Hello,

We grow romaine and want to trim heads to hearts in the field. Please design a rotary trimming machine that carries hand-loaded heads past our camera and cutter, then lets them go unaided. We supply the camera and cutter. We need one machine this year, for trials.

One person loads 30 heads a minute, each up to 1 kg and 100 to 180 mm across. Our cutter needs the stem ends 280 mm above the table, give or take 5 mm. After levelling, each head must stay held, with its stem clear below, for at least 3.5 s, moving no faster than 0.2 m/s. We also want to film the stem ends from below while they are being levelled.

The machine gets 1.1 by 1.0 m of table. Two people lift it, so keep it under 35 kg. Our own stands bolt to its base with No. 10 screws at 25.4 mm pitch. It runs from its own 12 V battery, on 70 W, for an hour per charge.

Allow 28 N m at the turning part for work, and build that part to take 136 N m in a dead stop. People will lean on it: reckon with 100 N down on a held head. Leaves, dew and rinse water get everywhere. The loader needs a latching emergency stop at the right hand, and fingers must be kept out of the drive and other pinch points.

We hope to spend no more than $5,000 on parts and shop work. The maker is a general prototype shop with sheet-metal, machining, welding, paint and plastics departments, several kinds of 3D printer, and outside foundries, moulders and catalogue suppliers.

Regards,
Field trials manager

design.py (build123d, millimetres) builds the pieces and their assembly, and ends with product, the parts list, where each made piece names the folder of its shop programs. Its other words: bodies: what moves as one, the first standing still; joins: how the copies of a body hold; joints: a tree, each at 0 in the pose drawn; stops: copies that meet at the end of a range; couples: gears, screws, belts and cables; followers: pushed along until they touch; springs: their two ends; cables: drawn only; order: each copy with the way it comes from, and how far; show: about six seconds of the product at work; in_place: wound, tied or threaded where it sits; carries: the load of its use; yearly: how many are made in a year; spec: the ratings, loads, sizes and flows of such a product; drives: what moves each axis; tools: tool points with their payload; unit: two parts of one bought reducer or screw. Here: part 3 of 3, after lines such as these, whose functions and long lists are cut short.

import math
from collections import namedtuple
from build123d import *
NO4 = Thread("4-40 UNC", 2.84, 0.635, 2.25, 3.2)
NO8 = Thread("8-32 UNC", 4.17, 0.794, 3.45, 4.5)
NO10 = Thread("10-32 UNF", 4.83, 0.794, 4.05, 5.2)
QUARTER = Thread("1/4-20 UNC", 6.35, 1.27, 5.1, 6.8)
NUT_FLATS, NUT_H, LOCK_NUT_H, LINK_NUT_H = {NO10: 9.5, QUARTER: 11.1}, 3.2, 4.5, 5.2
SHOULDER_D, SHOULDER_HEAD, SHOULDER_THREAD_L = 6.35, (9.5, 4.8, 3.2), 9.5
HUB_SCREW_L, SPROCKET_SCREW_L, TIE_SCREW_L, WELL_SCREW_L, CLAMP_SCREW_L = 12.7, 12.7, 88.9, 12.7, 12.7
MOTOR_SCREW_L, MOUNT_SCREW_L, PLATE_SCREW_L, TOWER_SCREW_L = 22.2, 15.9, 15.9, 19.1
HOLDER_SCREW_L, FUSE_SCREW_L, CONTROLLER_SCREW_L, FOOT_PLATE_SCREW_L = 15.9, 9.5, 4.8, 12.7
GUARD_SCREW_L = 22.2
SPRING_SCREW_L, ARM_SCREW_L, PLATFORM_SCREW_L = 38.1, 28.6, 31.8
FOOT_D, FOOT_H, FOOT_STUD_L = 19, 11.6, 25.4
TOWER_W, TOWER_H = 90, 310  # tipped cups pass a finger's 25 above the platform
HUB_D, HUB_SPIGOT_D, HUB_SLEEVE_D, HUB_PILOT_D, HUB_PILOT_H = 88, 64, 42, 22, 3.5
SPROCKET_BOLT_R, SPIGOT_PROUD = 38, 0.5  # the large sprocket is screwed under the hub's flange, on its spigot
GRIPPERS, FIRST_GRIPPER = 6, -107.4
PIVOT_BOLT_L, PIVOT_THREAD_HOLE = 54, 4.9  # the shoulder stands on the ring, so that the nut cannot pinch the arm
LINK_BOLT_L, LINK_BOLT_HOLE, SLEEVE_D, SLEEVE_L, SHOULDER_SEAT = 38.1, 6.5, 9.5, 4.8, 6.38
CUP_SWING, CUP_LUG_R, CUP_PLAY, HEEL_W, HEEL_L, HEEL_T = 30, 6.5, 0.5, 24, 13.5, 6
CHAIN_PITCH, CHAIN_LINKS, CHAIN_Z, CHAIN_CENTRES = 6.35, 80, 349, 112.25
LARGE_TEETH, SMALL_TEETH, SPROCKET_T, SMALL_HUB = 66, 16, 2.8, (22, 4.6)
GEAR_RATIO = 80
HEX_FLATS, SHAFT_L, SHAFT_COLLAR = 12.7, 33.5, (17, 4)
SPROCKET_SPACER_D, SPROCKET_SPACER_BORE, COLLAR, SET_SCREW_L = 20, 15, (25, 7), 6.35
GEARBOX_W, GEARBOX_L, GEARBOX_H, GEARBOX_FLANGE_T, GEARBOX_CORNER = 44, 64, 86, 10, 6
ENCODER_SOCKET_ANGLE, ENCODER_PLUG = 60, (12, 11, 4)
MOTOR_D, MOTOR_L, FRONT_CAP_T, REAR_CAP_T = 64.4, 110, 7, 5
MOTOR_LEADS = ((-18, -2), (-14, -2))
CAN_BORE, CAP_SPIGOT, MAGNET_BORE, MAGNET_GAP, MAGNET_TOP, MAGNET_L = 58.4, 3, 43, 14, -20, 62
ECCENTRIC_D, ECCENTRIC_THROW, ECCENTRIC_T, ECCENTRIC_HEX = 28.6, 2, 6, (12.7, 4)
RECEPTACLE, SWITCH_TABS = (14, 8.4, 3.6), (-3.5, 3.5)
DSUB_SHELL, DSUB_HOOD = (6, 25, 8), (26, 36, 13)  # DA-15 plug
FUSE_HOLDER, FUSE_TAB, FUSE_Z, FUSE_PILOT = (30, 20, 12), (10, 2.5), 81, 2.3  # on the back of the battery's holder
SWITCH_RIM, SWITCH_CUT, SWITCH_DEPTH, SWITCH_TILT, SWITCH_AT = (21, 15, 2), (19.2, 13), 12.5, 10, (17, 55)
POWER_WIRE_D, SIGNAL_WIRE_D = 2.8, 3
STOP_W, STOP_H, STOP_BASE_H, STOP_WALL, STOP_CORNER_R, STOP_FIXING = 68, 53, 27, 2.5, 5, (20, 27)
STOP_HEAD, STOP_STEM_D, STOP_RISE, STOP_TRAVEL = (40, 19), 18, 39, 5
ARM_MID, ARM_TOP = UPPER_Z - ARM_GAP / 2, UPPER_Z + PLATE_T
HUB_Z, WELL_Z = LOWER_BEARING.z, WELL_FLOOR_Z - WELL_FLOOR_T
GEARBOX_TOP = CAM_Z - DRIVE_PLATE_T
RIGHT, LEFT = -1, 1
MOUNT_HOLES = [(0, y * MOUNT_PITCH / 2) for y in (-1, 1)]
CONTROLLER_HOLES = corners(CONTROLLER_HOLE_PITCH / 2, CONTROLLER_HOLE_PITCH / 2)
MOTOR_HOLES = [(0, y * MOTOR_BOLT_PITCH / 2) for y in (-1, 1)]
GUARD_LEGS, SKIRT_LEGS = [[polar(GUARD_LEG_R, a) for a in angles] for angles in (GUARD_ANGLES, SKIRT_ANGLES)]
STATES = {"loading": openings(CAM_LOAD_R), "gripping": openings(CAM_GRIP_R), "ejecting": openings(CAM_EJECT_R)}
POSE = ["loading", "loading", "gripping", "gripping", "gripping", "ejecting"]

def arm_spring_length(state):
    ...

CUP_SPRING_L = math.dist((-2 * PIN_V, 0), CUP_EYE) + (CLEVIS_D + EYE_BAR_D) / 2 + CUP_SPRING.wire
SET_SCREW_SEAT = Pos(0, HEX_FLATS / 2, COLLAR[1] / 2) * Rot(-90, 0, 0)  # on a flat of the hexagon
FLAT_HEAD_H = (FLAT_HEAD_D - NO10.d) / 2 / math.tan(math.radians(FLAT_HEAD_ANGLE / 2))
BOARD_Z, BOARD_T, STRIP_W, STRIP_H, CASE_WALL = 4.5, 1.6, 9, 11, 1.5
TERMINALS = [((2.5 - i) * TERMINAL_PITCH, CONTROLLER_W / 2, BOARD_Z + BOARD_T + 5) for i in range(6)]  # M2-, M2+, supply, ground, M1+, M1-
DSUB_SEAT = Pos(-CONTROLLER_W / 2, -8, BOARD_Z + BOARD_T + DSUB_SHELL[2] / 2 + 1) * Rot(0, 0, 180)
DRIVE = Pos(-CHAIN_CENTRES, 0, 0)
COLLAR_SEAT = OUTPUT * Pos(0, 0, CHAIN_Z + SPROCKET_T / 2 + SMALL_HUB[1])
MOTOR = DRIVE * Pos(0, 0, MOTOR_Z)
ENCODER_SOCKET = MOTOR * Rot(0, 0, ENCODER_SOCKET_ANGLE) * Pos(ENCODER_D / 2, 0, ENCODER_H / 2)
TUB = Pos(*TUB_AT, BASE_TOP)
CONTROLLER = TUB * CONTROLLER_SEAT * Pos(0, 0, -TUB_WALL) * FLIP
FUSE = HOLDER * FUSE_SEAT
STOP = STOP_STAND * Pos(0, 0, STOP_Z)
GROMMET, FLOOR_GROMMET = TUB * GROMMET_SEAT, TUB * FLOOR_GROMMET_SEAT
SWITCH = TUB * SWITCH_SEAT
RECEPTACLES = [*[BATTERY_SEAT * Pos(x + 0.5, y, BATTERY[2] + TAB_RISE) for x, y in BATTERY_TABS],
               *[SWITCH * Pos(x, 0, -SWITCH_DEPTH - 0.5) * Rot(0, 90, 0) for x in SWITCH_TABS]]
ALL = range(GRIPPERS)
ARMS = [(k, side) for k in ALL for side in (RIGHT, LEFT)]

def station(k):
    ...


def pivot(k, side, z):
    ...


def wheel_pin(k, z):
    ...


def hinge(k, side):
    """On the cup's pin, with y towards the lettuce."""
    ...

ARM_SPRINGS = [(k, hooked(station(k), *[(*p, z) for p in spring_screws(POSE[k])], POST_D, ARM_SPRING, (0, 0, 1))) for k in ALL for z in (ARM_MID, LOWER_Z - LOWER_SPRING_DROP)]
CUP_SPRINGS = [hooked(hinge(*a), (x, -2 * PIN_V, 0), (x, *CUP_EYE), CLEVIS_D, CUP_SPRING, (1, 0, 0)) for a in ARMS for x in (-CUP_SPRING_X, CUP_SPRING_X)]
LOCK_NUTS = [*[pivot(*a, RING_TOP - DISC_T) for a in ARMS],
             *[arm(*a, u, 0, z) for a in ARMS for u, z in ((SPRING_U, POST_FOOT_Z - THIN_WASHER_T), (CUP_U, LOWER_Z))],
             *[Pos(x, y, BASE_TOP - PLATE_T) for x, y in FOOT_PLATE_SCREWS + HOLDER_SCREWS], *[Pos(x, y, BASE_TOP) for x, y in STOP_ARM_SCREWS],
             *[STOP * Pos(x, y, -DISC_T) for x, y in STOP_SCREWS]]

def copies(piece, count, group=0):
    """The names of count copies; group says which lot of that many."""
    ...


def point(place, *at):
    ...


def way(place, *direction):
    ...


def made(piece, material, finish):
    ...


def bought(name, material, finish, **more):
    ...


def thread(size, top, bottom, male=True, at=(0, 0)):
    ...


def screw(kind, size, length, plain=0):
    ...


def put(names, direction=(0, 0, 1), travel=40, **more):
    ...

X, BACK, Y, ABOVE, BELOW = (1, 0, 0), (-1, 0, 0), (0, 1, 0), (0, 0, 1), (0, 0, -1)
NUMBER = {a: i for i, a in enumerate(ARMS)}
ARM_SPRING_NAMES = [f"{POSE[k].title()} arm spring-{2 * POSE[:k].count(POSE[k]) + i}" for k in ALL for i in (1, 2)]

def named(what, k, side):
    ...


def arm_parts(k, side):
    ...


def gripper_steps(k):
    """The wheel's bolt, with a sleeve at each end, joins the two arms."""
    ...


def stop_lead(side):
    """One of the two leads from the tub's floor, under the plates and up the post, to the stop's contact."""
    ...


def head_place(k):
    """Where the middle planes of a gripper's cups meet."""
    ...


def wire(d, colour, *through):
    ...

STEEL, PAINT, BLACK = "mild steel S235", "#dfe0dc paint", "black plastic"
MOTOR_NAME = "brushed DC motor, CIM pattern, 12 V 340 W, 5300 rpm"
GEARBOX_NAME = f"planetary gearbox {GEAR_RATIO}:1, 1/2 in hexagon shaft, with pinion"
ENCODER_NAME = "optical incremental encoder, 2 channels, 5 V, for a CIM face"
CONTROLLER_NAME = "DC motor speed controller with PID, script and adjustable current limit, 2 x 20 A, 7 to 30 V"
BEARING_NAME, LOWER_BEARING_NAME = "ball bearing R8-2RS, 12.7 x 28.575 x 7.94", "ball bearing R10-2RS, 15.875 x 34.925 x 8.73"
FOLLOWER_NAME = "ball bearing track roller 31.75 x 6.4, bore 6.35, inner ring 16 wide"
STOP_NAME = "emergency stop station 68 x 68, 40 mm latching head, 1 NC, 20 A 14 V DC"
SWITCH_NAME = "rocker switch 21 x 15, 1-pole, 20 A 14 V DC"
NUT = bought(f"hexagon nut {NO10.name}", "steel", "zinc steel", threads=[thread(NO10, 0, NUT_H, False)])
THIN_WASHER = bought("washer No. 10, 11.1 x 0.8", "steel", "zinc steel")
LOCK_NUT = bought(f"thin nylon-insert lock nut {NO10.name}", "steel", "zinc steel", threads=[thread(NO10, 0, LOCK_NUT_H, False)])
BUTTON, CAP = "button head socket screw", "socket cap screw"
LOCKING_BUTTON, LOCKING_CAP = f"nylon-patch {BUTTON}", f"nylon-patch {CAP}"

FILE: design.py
LEAD_END, FUSE_LEADS = (RECEPTACLE[0], 0, 0), [(x * FUSE_HOLDER[0] / 2, 0, FUSE_HOLDER[2] / 2) for x in (-1, 1)]
HEAD_Z = ARM_TOP + 20
FRAME_NUTS = copies("Lock nut", len(LOCK_NUTS))[3 * len(ARMS):]  # four for the foot plate, two each for the battery's holder, the stop's arm and the stop

product = {
    "name": "Rotary lettuce trimming machine",
    "yearly": 1,
    "pieces": {
        **made("Base plate", STEEL, "#eeeeec paint"), **made("Tower plate", STEEL, PAINT), **made("Tower standoff", "aluminium 6061-T6", "aluminium"),
        **made("Cam", STEEL, PAINT), **made("Axle", "stainless steel 303", "stainless steel"), **made("Hub", "aluminium 6061-T6", "aluminium"),
        **made("Axle well", "aluminium 6061-T6", "aluminium"), **made("Top spacer", "stainless steel 303", "stainless steel"),
        **made("Arm spacer", "acetal (POM)", BLACK), **made("Stop arm", STEEL, PAINT), **made("Stop post", STEEL, PAINT), **made("Stop plate", STEEL, PAINT),
        **made("Top disc", STEEL, PAINT), **made("Lower ring", STEEL, PAINT), **made("Indexer standoff", STEEL, PAINT),
        **made("Right link plate", STEEL, PAINT), **made("Left link plate", STEEL, PAINT), **made("Link standoff", STEEL, PAINT), **made("Cup bracket", STEEL, PAINT),
        **made("Upper finger", STEEL, PAINT), **made("Lower finger", STEEL, PAINT), **made("Cup", "PA12", "#f1ebdc plastic"),
        # The twelve arm springs are one part, named by its three stretches
        **made("Cup spring", "spring steel", "blackened steel"), **made("Loading arm spring", "spring steel", "blackened steel"),
        **made("Gripping arm spring", "spring steel", "blackened steel"), **made("Ejecting arm spring", "spring steel", "blackened steel"),
        **made("Gearbox adapter", "aluminium 6061-T6", "aluminium"), **made("Sprocket spacer", "acetal (POM)", "white plastic"),
        **made("Drive plate", STEEL, PAINT), **made("Battery holder", "PETG", BLACK),
        **made("Chain guard", "PA12", "light grey plastic"), **made("Cam skirt", "PA12", "light grey plastic"),
        **made("Foot plate", "aluminium 5052-H32", "#dfe1e9 paint"), **made("Platform leg", "aluminium 6061-T6", "aluminium"), **made("Platform", "PC", "clear"),
        "Motor can": bought(MOTOR_NAME, "steel", "black paint", grams=640),
        "Motor front cap": bought(MOTOR_NAME, "aluminium", "dark grey paint", grams=70, threads=[thread(NO10, 0, -FRONT_CAP_T - CAP_SPIGOT, False, at) for at in MOTOR_HOLES]),
        "Motor rear cap": bought(MOTOR_NAME, "aluminium", "aluminium", grams=70),
        "Motor rotor": bought(MOTOR_NAME, "steel", "steel", grams=490),
        "Encoder housing": bought(ENCODER_NAME, "ABS", BLACK, grams=20), "Encoder wheel": bought(ENCODER_NAME, "ABS", BLACK, grams=2),
        "Encoder plug": bought("keyed plug, 4 pins, 2.54 pitch", "PA6", BLACK, grams=1),
        "Gearbox housing": bought(GEARBOX_NAME, "aluminium", "aluminium", grams=330, threads=[thread(NO10, 0, -GEARBOX_FLANGE_T, False, at) for at in MOUNT_HOLES]),
        "Gearbox output": bought(GEARBOX_NAME, "steel", "steel", grams=310), "Gearbox pinion": bought(GEARBOX_NAME, "steel", "steel", grams=4),
        "Large sprocket": bought(f"plate sprocket ANSI 25, {LARGE_TEETH} teeth, bore {HUB_SPIGOT_D}, 6 holes on {2 * SPROCKET_BOLT_R}", "steel", "steel"),
        "Small sprocket": bought(f"sprocket ANSI 25, {SMALL_TEETH} teeth, 1/2 in hexagon bore", "steel", "blackened steel"),
        "Chain": bought(f"roller chain ANSI 25, {CHAIN_LINKS} pitches, with connecting link", "steel", "blackened steel", grams=70),
        "Shaft collar": bought("shaft collar, 1/2 in hexagon bore", "aluminium", "aluminium", threads=[
            {**thread(NO8, 0, 0, False), "from": point(SET_SCREW_SEAT), "to": point(SET_SCREW_SEAT, 0, 0, (COLLAR[0] - HEX_FLATS) / 2)}]),
        "Set screw": bought(f"nylon-patch socket set screw {NO8.name} x {SET_SCREW_L}", "alloy steel", "blackened steel", threads=[thread(NO8, SET_SCREW_L, 0)]),
        "Tension eccentric": bought(f"chain tensioning eccentric {ECCENTRIC_D} mm, with 1/2 in hexagon", "brass", "brass"),
        "Bearing inner ring": bought(BEARING_NAME, "steel", "steel", grams=6), "Bearing outer ring": bought(BEARING_NAME, "steel", "steel", grams=12),
        "Lower bearing inner ring": bought(LOWER_BEARING_NAME, "steel", "steel", grams=11), "Lower bearing outer ring": bought(LOWER_BEARING_NAME, "steel", "steel", grams=24),
        "Follower core": bought(FOLLOWER_NAME, "steel", "steel", grams=9), "Follower wheel": bought(FOLLOWER_NAME, "steel", "blackened steel", grams=30),
        "Bush": bought("flanged sintered bronze bush 6.35 x 9.525, flange 12.7", "sintered bronze", "bronze"),
        "Wheel sleeve": bought("solid bronze sleeve 6.35 x 9.5 x 4.8", "phosphor bronze", "bronze"),
        "Pivot spacer": bought("nylon spacer 15.9 x 12.7, bore 6.5", "PA6", BLACK), "Lower pivot spacer": bought("nylon spacer 15.9 x 14.3, bore 6.5", "PA6", BLACK),
        "Finger spacer": bought("anodised spacer 15.9 x 16, bore 6.5", "aluminium", "black paint"),
        "Arm post": bought("spacer 8 x 16, bore 5.2", "steel", "blackened steel"), "Spring post": bought("spacer 8 x 9.5, bore 5.2", "steel", "blackened steel"),
        "Post washer": THIN_WASHER, "Mount washer": THIN_WASHER, "Holder washer": THIN_WASHER,
        "Pivot bolt": bought(f"shoulder screw {SHOULDER_D} x {PIVOT_BOLT_L}, {NO10.name}", "alloy steel", "blackened steel",
                             threads=[thread(NO10, -PIVOT_BOLT_L, -PIVOT_BOLT_L - SHOULDER_THREAD_L)]),
        "Link bolt": screw(CAP, QUARTER, LINK_BOLT_L, LINK_BOLT_L - 25.4),
        "Link nut": bought(f"thin nylon-insert lock nut {QUARTER.name}", "steel", "zinc steel", threads=[thread(QUARTER, 0, LINK_NUT_H, False)]),
        "Finger washer": bought("washer 1/4 in, 12.7 x 1.6", "steel", "zinc steel"),
        "Tower screw": screw(LOCKING_BUTTON, QUARTER, TOWER_SCREW_L), "Axle bolt": screw(LOCKING_BUTTON, QUARTER, PLATE_SCREW_L),
        "Hub screw": screw(LOCKING_BUTTON, NO8, HUB_SCREW_L), "Sprocket screw": screw(LOCKING_BUTTON, NO10, SPROCKET_SCREW_L),
        "Well screw": screw(LOCKING_CAP, NO10, WELL_SCREW_L), "Clamp screw": screw(LOCKING_CAP, NO10, CLAMP_SCREW_L),
        "Spring screw": screw(BUTTON, NO10, SPRING_SCREW_L), "Arm screw": screw(BUTTON, NO10, ARM_SCREW_L), "Foot plate screw": screw(BUTTON, NO10, FOOT_PLATE_SCREW_L),
        "Mount screw": screw(LOCKING_BUTTON, NO10, MOUNT_SCREW_L), "Eccentric screw": screw(LOCKING_BUTTON, NO10, MOUNT_SCREW_L),

        "Holder screw": screw(BUTTON, NO10, HOLDER_SCREW_L), "Stop screw": screw(BUTTON, NO10, FOOT_PLATE_SCREW_L),
        "Stop arm screw": screw(BUTTON, NO10, FOOT_PLATE_SCREW_L), "Skirt screw": screw(LOCKING_BUTTON, NO8, GUARD_SCREW_L),
        "Fuse screw": bought(f"thread-forming screw for plastics, No. 4 x {FUSE_SCREW_L}", "steel", "zinc steel", threads=[{**thread(NO4, 0, -FUSE_SCREW_L), "pitch": -1.27}]),
        "Guard screw": screw(LOCKING_BUTTON, NO8, GUARD_SCREW_L), "Controller screw": screw(LOCKING_BUTTON, NO4, CONTROLLER_SCREW_L),
        "Gearbox screw": screw(LOCKING_CAP, NO8, TIE_SCREW_L, TIE_SCREW_L - 22), "Motor screw": screw(LOCKING_CAP, NO10, MOTOR_SCREW_L),
        "Platform screw": screw("flat head socket screw", NO10, PLATFORM_SCREW_L, FLAT_HEAD_H),
        "Base nut": NUT, "Leg nut": NUT, "Platform nut": NUT, "Stop foot nut": NUT, "Lock nut": LOCK_NUT,
        "Axle washer": bought("large washer 1/4 in, 19 x 1.6", "steel", "grey steel"),
        "Clevis pin": bought("clevis pin 4.76 x 60.3", "steel", "blackened steel"),
        "Split pin": bought("opened split pin 1.6 x 10", "mild steel", "zinc steel", flexible=True),
        "Levelling foot": bought(f"levelling foot {FOOT_D} mm, stud {NO10.name} x {FOOT_STUD_L}", "steel", "zinc steel", grams=12, threads=[thread(NO10, FOOT_H, FOOT_H + FOOT_STUD_L)]),
        "Tub": bought("storage tub 2.3 l, drilled for switch, controller, screws and grommets", "PP", "clear"), "Lid": bought("snap-on lid for the storage tub", "PP", "clear"),
        "Battery": bought("lithium iron phosphate battery 12.8 V 8 Ah with protection circuit, 6.3 mm tabs", "ABS", "#2b333b plastic", grams=1000),
        "Controller case": bought(CONTROLLER_NAME, "aluminium", "black paint", grams=60, threads=[thread(NO4, 0, BOARD_Z, False, at) for at in CONTROLLER_HOLES]),
        "Controller board": bought(CONTROLLER_NAME, "FR4", "green plastic", grams=40),
        "Signal plug": bought("D-sub plug DA-15 with hood", "ABS", "grey plastic", grams=15),
        "Fuse holder": bought("in-line fuse holder with mounting tab and 20 A blade fuse, 32 V", "PA6", BLACK, grams=12),
        "Switch housing": bought(SWITCH_NAME, "PA6", BLACK, grams=3), "Switch rocker": bought(SWITCH_NAME, "PA6", BLACK, grams=1),
        "Stop base": bought(STOP_NAME, "ABS", "grey plastic", grams=50), "Stop lid": bought(STOP_NAME, "ABS", "yellow plastic", grams=35),
        "Stop contact": bought(STOP_NAME, "PA6", BLACK, grams=29), "Stop button": bought(STOP_NAME, "PA6", "red plastic", grams=14),
        "Receptacle": bought("insulated push-on receptacle 6.3 mm, 24 A", "brass", "yellow plastic", grams=1),
        "Grommet": bought("rubber grommet for a 14 mm hole, bore 8", "rubber", "black rubber", flexible=True),
        "Cable tie": bought("cable tie 2.5 x 100, drawn tight on the leads as strain relief", "PA6", BLACK, flexible=True),
    },
    "bodies": {
        "frame": ["Base plate-1"],
        "carousel": ["Top disc-1", "Lower ring-1", "Hub-1", "Bearing outer ring-1", "Lower bearing outer ring-1", "Large sprocket-1", *copies("Sprocket screw", GRIPPERS),
                     *copies("Hub screw", GRIPPERS), *copies("Indexer standoff", GRIPPERS), *copies("Pivot bolt", len(ARMS)), *copies("Lock nut", len(ARMS)),
                     *copies("Lower pivot spacer", len(ARMS)), *copies("Pivot spacer", len(ARMS))],
        "gearbox output": ["Gearbox output-1", "Sprocket spacer-1", "Small sprocket-1", "Shaft collar-1", "Set screw-1"],
        "motor rotor": ["Motor rotor-1", "Encoder wheel-1", "Gearbox pinion-1"],
        "rocker": ["Switch rocker-1"],
        "stop button": ["Stop button-1"],
        **{named("arm", k, side): [*sum(arm_parts(k, side).values(), []), *(ARM_SPRING_NAMES[2 * k:2 * k + 2] if side == RIGHT else [])] for k, side in ARMS},
        **{f"wheel {k + 1}": [f"Follower wheel-{k + 1}"] for k in ALL},
        **{named("cup", *a): [f"Cup-{NUMBER[a] + 1}"] for a in ARMS},
    },
    "joins": [
        ["Axle-1", "Axle well-1", "press"], ["Bearing outer ring-1", "Hub-1", "press"], ["Lower bearing outer ring-1", "Hub-1", "press"],
        *[[bush, plate, "press"] for a in ARMS for bush, plate in zip(arm_parts(*a)["bushes"], arm_parts(*a)["plates"])],
        ["Gearbox pinion-1", "Motor rotor-1", "press"], ["Encoder wheel-1", "Motor rotor-1", "press"],
        ["Stop post-1", "Stop arm-1", "weld"], ["Stop plate-1", "Stop post-1", "weld"],
        ["Lid-1", "Tub-1", "snap"], ["Switch housing-1", "Tub-1", "snap"],
        # Plugs and receptacles are pushed on by hand and hold by their contact springs
        ["Encoder plug-1", "Encoder housing-1", "press"], ["Signal plug-1", "Controller board-1", "press"],
        *[[name, on, "press"] for name, on in zip(copies("Receptacle", 4), 2 * ["Battery-1"] + 2 * ["Switch housing-1"])],
    ],
    "joints": [
        {"name": "carousel", "type": "hinge", "on": "frame", "moves": "carousel", "at": [0, 0, HUB_Z], "axis": [0, 0, 1]},
        {"name": "gearbox output", "type": "hinge", "on": "frame", "moves": "gearbox output", "at": point(DRIVE, 0, 0, GEARBOX_TOP), "axis": [0, 0, 1]},
        {"name": "motor rotor", "type": "hinge", "on": "frame", "moves": "motor rotor", "at": point(MOTOR), "axis": [0, 0, 1]},
        {"name": "switch", "type": "hinge", "on": "frame", "moves": "rocker", "at": point(SWITCH, 0, 0, SWITCH_RIM[2] / 2), "axis": way(SWITCH, 0, 1, 0), "range": [0, 2 * SWITCH_TILT]},
        {"name": "emergency stop", "type": "slide", "on": "frame", "moves": "stop button", "at": point(STOP, 0, 0, STOP_H + STOP_RISE), "axis": [0, 0, -1], "range": [0, STOP_TRAVEL]},
        # An arm's range is what the cam gives it; by hand it opens further, until it meets its neighbour
        *[{"name": named("arm", k, side), "type": "hinge", "on": "carousel", "moves": named("arm", k, side), "at": point(pivot(k, side, ARM_MID)), "axis": [0, 0, side],
           "range": [STATES[state][side] - STATES[POSE[k]][side] for state in ("gripping", "ejecting")]} for k, side in ARMS],
        *[{"name": f"wheel {k + 1}", "type": "hinge", "on": named("arm", k, RIGHT), "moves": f"wheel {k + 1}", "at": point(wheel_pin(k, ARM_MID)), "axis": [0, 0, 1]} for k in ALL],
        *[{"name": named("cup", *a), "type": "hinge", "on": named("arm", *a), "moves": named("cup", *a), "at": point(hinge(*a)), "axis": way(hinge(*a), -1, 0, 0),
           "range": [0, CUP_SWING]} for a in ARMS],
    ],
    "stops": [{"joint": named("cup", *a), "at": at, "between": [f"Cup-{NUMBER[a] + 1}", arm_parts(*a)["plates"][1]]} for a in ARMS for at in (0, CUP_SWING)],
    "couples": [
        {"follows": "gearbox output", "drive": "carousel", "ratio": LARGE_TEETH / SMALL_TEETH, "between": ["Small sprocket-1", "Large sprocket-1"], "belt": "Chain-1"},
        {"follows": "motor rotor", "drive": "gearbox output", "ratio": GEAR_RATIO, "between": ["Gearbox pinion-1", "Gearbox output-1"], "unit": True},
    ],
    "followers": [
        *[{"joint": named("arm", k, RIGHT), "between": [f"Follower wheel-{k + 1}", "Cam-1"], "toward": -1} for k in ALL],
        # Both fingers bear on their sleeves, and the lower one's slot also pulls the other way
        *[{"joint": named("arm", k, LEFT), "between": [f"Upper finger-{k + 1}", arm_parts(k, RIGHT)["sleeves"][1]], "toward": -1} for k in ALL],
    ],
    "springs": [
        *[{"copy": name, "from": [named("arm", k, RIGHT), point(place)], "to": [named("arm", k, LEFT), point(place, 0, 0, arm_spring_length(POSE[k]))]}
          for name, (k, place) in zip(ARM_SPRING_NAMES, ARM_SPRINGS)],
        *[{"copy": f"Cup spring-{i + 1}", "from": [named("arm", *ARMS[i // 2]), point(place)], "to": [named("cup", *ARMS[i // 2]), point(place, 0, 0, CUP_SPRING_L)]}
          for i, place in enumerate(CUP_SPRINGS)],
    ],
    "drives": [{"joint": "carousel", "by": ["Motor can-1", "Motor rotor-1"], "rated": 28, "peak": 36, "speed": 30, "brake": False}],
    "tools": [{"on": f"Cup-{2 * k + 1}", "at": head_place(k), "payload_kg": 1} for k in ALL],
    # 12 V rail: battery, 8 Ah, 5 A at most and 20 A fused. Plus runs through fuse and switch to the controller, minus straight to it, in 2.5 mm2 wire.
    # 5 V rail: from the controller's DA-15 socket, 50 mA, for the encoder alone.
    # Motor: the controller's first channel, 20 A, limited to 11; the second is unused. The black lead runs straight to the motor, the red one through the stop's contact.
    # Encoder: the controller's counter input, by the four-core lead (supply, A, ground, B).
    # Stop button: it latches and breaks the motor's current. The rocker switch cuts the whole supply. There is no brake or fan.
    # Trip: after 0.3 s over 10 A or without counts (a jam, or the stop button), the script shuts the channel until the rocker is switched off and on again.
    "cables": [
        wire(POWER_WIRE_D, "red", (RECEPTACLES[0], LEAD_END, X), (TUB, (-32, -6, 102), Y), (TUB, (-32, 8, 102), Y), (TUB, (-27, 18, 91), (0.4, 0.1, -0.9)), (FUSE, FUSE_LEADS[0], X)),
        wire(POWER_WIRE_D, "red", (FUSE, FUSE_LEADS[1], X), (TUB, (30, 21, 70), BELOW), (TUB, (17, 24, 57), BACK), (RECEPTACLES[3], LEAD_END, BACK)),
        wire(POWER_WIRE_D, "red", (RECEPTACLES[2], LEAD_END, X), (TUB, (-15, 17, 49), X), (TUB, (22, 30, 49), X), (TUB, (38, 35, 68), ABOVE), (TUB, (33, 47, 93), Y),
             (CONTROLLER, TERMINALS[2], (0, -1, 0))),
        wire(POWER_WIRE_D, "black", (RECEPTACLES[1], LEAD_END, X), (TUB, (-4, -40, 101), X), (TUB, (20, -14, 102.5), Y), (TUB, (20, 40, 101), (0, 1, -0.1)), (CONTROLLER, TERMINALS[3], (0, -1, 0))),
        wire(POWER_WIRE_D, "red", (CONTROLLER, TERMINALS[4], Y), (TUB, (12, 45, 92), (0.2, -1, 0)), (TUB, (30, 27, 91), X), (TUB, (52, 20, 62), BELOW), *stop_lead(-1)),
        wire(POWER_WIRE_D, "red", (MOTOR, (*MOTOR_LEADS[0], -MOTOR_L), BELOW), (MOTOR, (MOTOR_LEADS[0][0], -28, -MOTOR_L - 33), (0, -1, 0)), (GROMMET, (-1.45, -0.85, 6), BELOW),
             (GROMMET, (-1.45, -0.85, -16), BELOW), (TUB, (-34, 40, 44), (0.9, -0.1, -0.4)), (TUB, (30, 36, 34), (0.9, -0.4, 0)), *stop_lead(1)),
        wire(POWER_WIRE_D, "black", (CONTROLLER, TERMINALS[5], Y), (TUB, (-8, 53, 93), (-0.9, -0.4, 0)), (TUB, (-41, 45, 64), (-0.6, 0.1, -0.8)), (GROMMET, (1.45, -0.85, -8), ABOVE),
             (GROMMET, (1.45, -0.85, 6), ABOVE), (MOTOR, (MOTOR_LEADS[1][0], -28, -MOTOR_L - 33), Y), (MOTOR, (*MOTOR_LEADS[1], -MOTOR_L), ABOVE)),
        wire(SIGNAL_WIRE_D, "grey", (ENCODER_SOCKET, (ENCODER_PLUG[0], 0, 0), X), (ENCODER_SOCKET, (ENCODER_PLUG[0] + 15, 0, -15), BELOW), (MOTOR, (20, 42, -MOTOR_L), (-0.1, -0.2, -1)),
             (MOTOR, (0, 0, -MOTOR_L - 45), (-0.4, -1, 0)), (GROMMET, (0, 1.7, 6), BELOW), (GROMMET, (0, 1.7, -8), BELOW), (TUB, (-56, 45, 49), (-0.8, -0.5, -0.3)), (TUB, (-67, 49, 36), (0, 0.8, -0.5)),
             (CONTROLLER * DSUB_SEAT, (DSUB_HOOD[0], 0, 0), BACK)),
    ],
    "order": [
        {"put": ["Base plate-1"]},
        {"group": "cam", "steps": [
            {"put": ["Axle well-1"]}, put("Axle-1", travel=50), put("Axle washer-1", BELOW, 5), put("Axle bolt-1", BELOW, 20), put("Cam-1"), put(copies("Well screw", 4), BELOW, 15),
            put("Cam skirt-1", BELOW, 45), put(copies("Skirt screw", len(SKIRT_LEGS)), BELOW, 25)]},
        put(copies("Base nut", 3), BELOW, 10), put(copies("Levelling foot", 3), BELOW), put(copies("Base nut", 3, 1), travel=15),
        *[put(plate, travel=TOWER_H + 10) for plate in copies("Tower plate", 4)], put(copies("Tower standoff", 4), travel=10), put(copies("Tower screw", 4), BELOW, 22),
        put("@cam", travel=55), put(copies("Tower screw", 4, 1), travel=22),
        put("Tension eccentric-1", BELOW, 15), put("Eccentric screw-1", BELOW, 20),
        {"group": "drive", "steps": [
            {"put": ["Motor can-1", "Motor front cap-1", "Motor rear cap-1", "Motor rotor-1"]}, put(["Encoder housing-1", "Encoder wheel-1"]), put("Gearbox adapter-1"),
            put(copies("Motor screw", 2)), put(["Gearbox housing-1", "Gearbox output-1", "Gearbox pinion-1"], travel=20), put(copies("Gearbox screw", 4), travel=95),
            put("Drive plate-1"), put(copies("Mount screw", 2), travel=20)]},
        {"put": ["@drive"], "path": [[0, 0, -32], [-160, 0, 0]]}, put(copies("Mount washer", 4), BELOW, 20), put(copies("Clamp screw", 4), BELOW, 30),
        {"group": "hub", "steps": [
            {"put": ["Hub-1"]}, put(["Bearing inner ring-1", "Bearing outer ring-1"], BELOW, 50), put(["Lower bearing inner ring-1", "Lower bearing outer ring-1"], BELOW, 12),
            put("Large sprocket-1", BELOW), put(copies("Sprocket screw", GRIPPERS), BELOW, 15)]},
        put("@hub", travel=55), put("Top spacer-1", travel=12),
        put("Sprocket spacer-1", travel=30), put("Small sprocket-1", travel=20), put("Shaft collar-1", travel=12),
        put("Set screw-1", way(COLLAR_SEAT, 0, 1, 0), 10), {"put": ["Chain-1"], "in_place": "wound"},  # laid on and closed by its connecting link
        put("Chain guard-1", travel=30), put(copies("Guard screw", len(GUARD_LEGS)), travel=25),
        put("Foot plate-1", travel=20), put(copies("Foot plate screw", 4), travel=20), put(FRAME_NUTS[:4], BELOW, 14),
        {"group": "stop", "steps": [{"put": ["Stop base-1"]}, put("Grommet-3", BELOW, 10), {"put": ["Cable tie-3"], "in_place": "tied"}]},
        {"group": "stop stand", "steps": [{"put": ["Stop arm-1"]}, put("Stop post-1", travel=10), put("Stop plate-1", travel=10)]},
        put("@stop stand", travel=10), put(copies("Stop arm screw", 2), travel=20), put(FRAME_NUTS[6:8], BELOW, 14),
        put("Stop foot nut-1", BELOW, 10), put("Levelling foot-10", BELOW), put("Stop foot nut-2", travel=15),
        put("@stop", travel=10), put(copies("Stop screw", 2)), put(FRAME_NUTS[8:], BELOW, 14), put(["Stop lid-1", "Stop contact-1", "Stop button-1"], travel=10),
        put(copies("Leg nut", 6), BELOW, 10), put(copies("Levelling foot", 9)[3:], BELOW), put(copies("Platform leg", 6), travel=15),
        {"group": "platform", "steps": [{"put": ["Platform-1"]}, put(copies("Platform screw", 6)), put(copies("Platform nut", 6, 1), BELOW, 28), put(copies("Platform nut", 6), BELOW, 20)]},
        put("@platform", travel=20),
        {"group": "box", "steps": [
            {"put": ["Tub-1"]}, put(["Switch housing-1", "Switch rocker-1"], way(SWITCH, 0, 0, 1), 25), put("Grommet-1", way(GROMMET, 0, 0, 1), 10), put("Grommet-2", BELOW, 10),
            {"put": ["Controller case-1", "Controller board-1"], "path": [way(CONTROLLER, 0, 0, 10), [0, 0, 115]]}, put(copies("Controller screw", 4), way(GROMMET, 0, 0, 1), 10),
            put("Signal plug-1", BACK, 8), {"put": copies("Cable tie", 2), "in_place": "tied"},
            {"put": copies("Receptacle", 2, 1), "path": [way(SWITCH, 0, 0, -10), [0, 12, 0], [0, 0, 70]]}]},
        {"group": "holder", "steps": [{"put": ["Battery holder-1"]}, put("Fuse holder-1", Y, 10), put("Fuse screw-1", Y, 15)]},
        put("@box", travel=60), put("Battery-1", travel=115), put("@holder", travel=115), put(copies("Holder washer", 2), travel=5), put(copies("Holder screw", 2), travel=20),
        put(FRAME_NUTS[4:6], BELOW, 14), put(copies("Receptacle", 2), X, 10), put("Lid-1", travel=15), put("Encoder plug-1", way(ENCODER_SOCKET, 1, 0, 0), 10),
        *[step for k in ALL for step in gripper_steps(k)],
        # The carousel is stacked upside down on its twelve pivot bolts, which guide every piece, and is nutted before it is lifted
        {"group": "carousel", "steps": [
            {"put": ["Top disc-1"]}, put(copies("Pivot bolt", len(ARMS)), travel=70), put(copies("Pivot spacer", len(ARMS)), BELOW, 65),
            *[put(f"@gripper {k + 1}", BELOW, 100) for k in ALL], put(copies("Lower pivot spacer", len(ARMS)), BELOW, 30),
            put(copies("Indexer standoff", GRIPPERS), BELOW, 65), put("Lower ring-1", BELOW, 15), put(copies("Lock nut", len(ARMS)), BELOW, 12)]},
        # Its arms are still without springs, and swing out of the cam's way
        put("@carousel", travel=75), put(copies("Hub screw", GRIPPERS), travel=15), put("Axle washer-2", travel=5), put("Axle bolt-2", travel=20),
        # Each spring is hooked on at one end and stretched to the other
        *[put(ARM_SPRING_NAMES[2 * k:2 * k + 2], way(station(k), 1, 0, 0), 20) for k in ALL],
    ],
    "carries": [{"on": copies("Cup", 2, POSE.index("gripping")), "newtons": 10}],
    "show": [{"move": {"switch": 2 * SWITCH_TILT}, "seconds": 0.4}, {"move": {"carousel": 180}, "seconds": 6, "steady": True}],
    "spec": {"grams": 30000, "volts": 12, "watts": 70, "loads": [{"joint": "carousel", "newton_metres": 136}]},
}
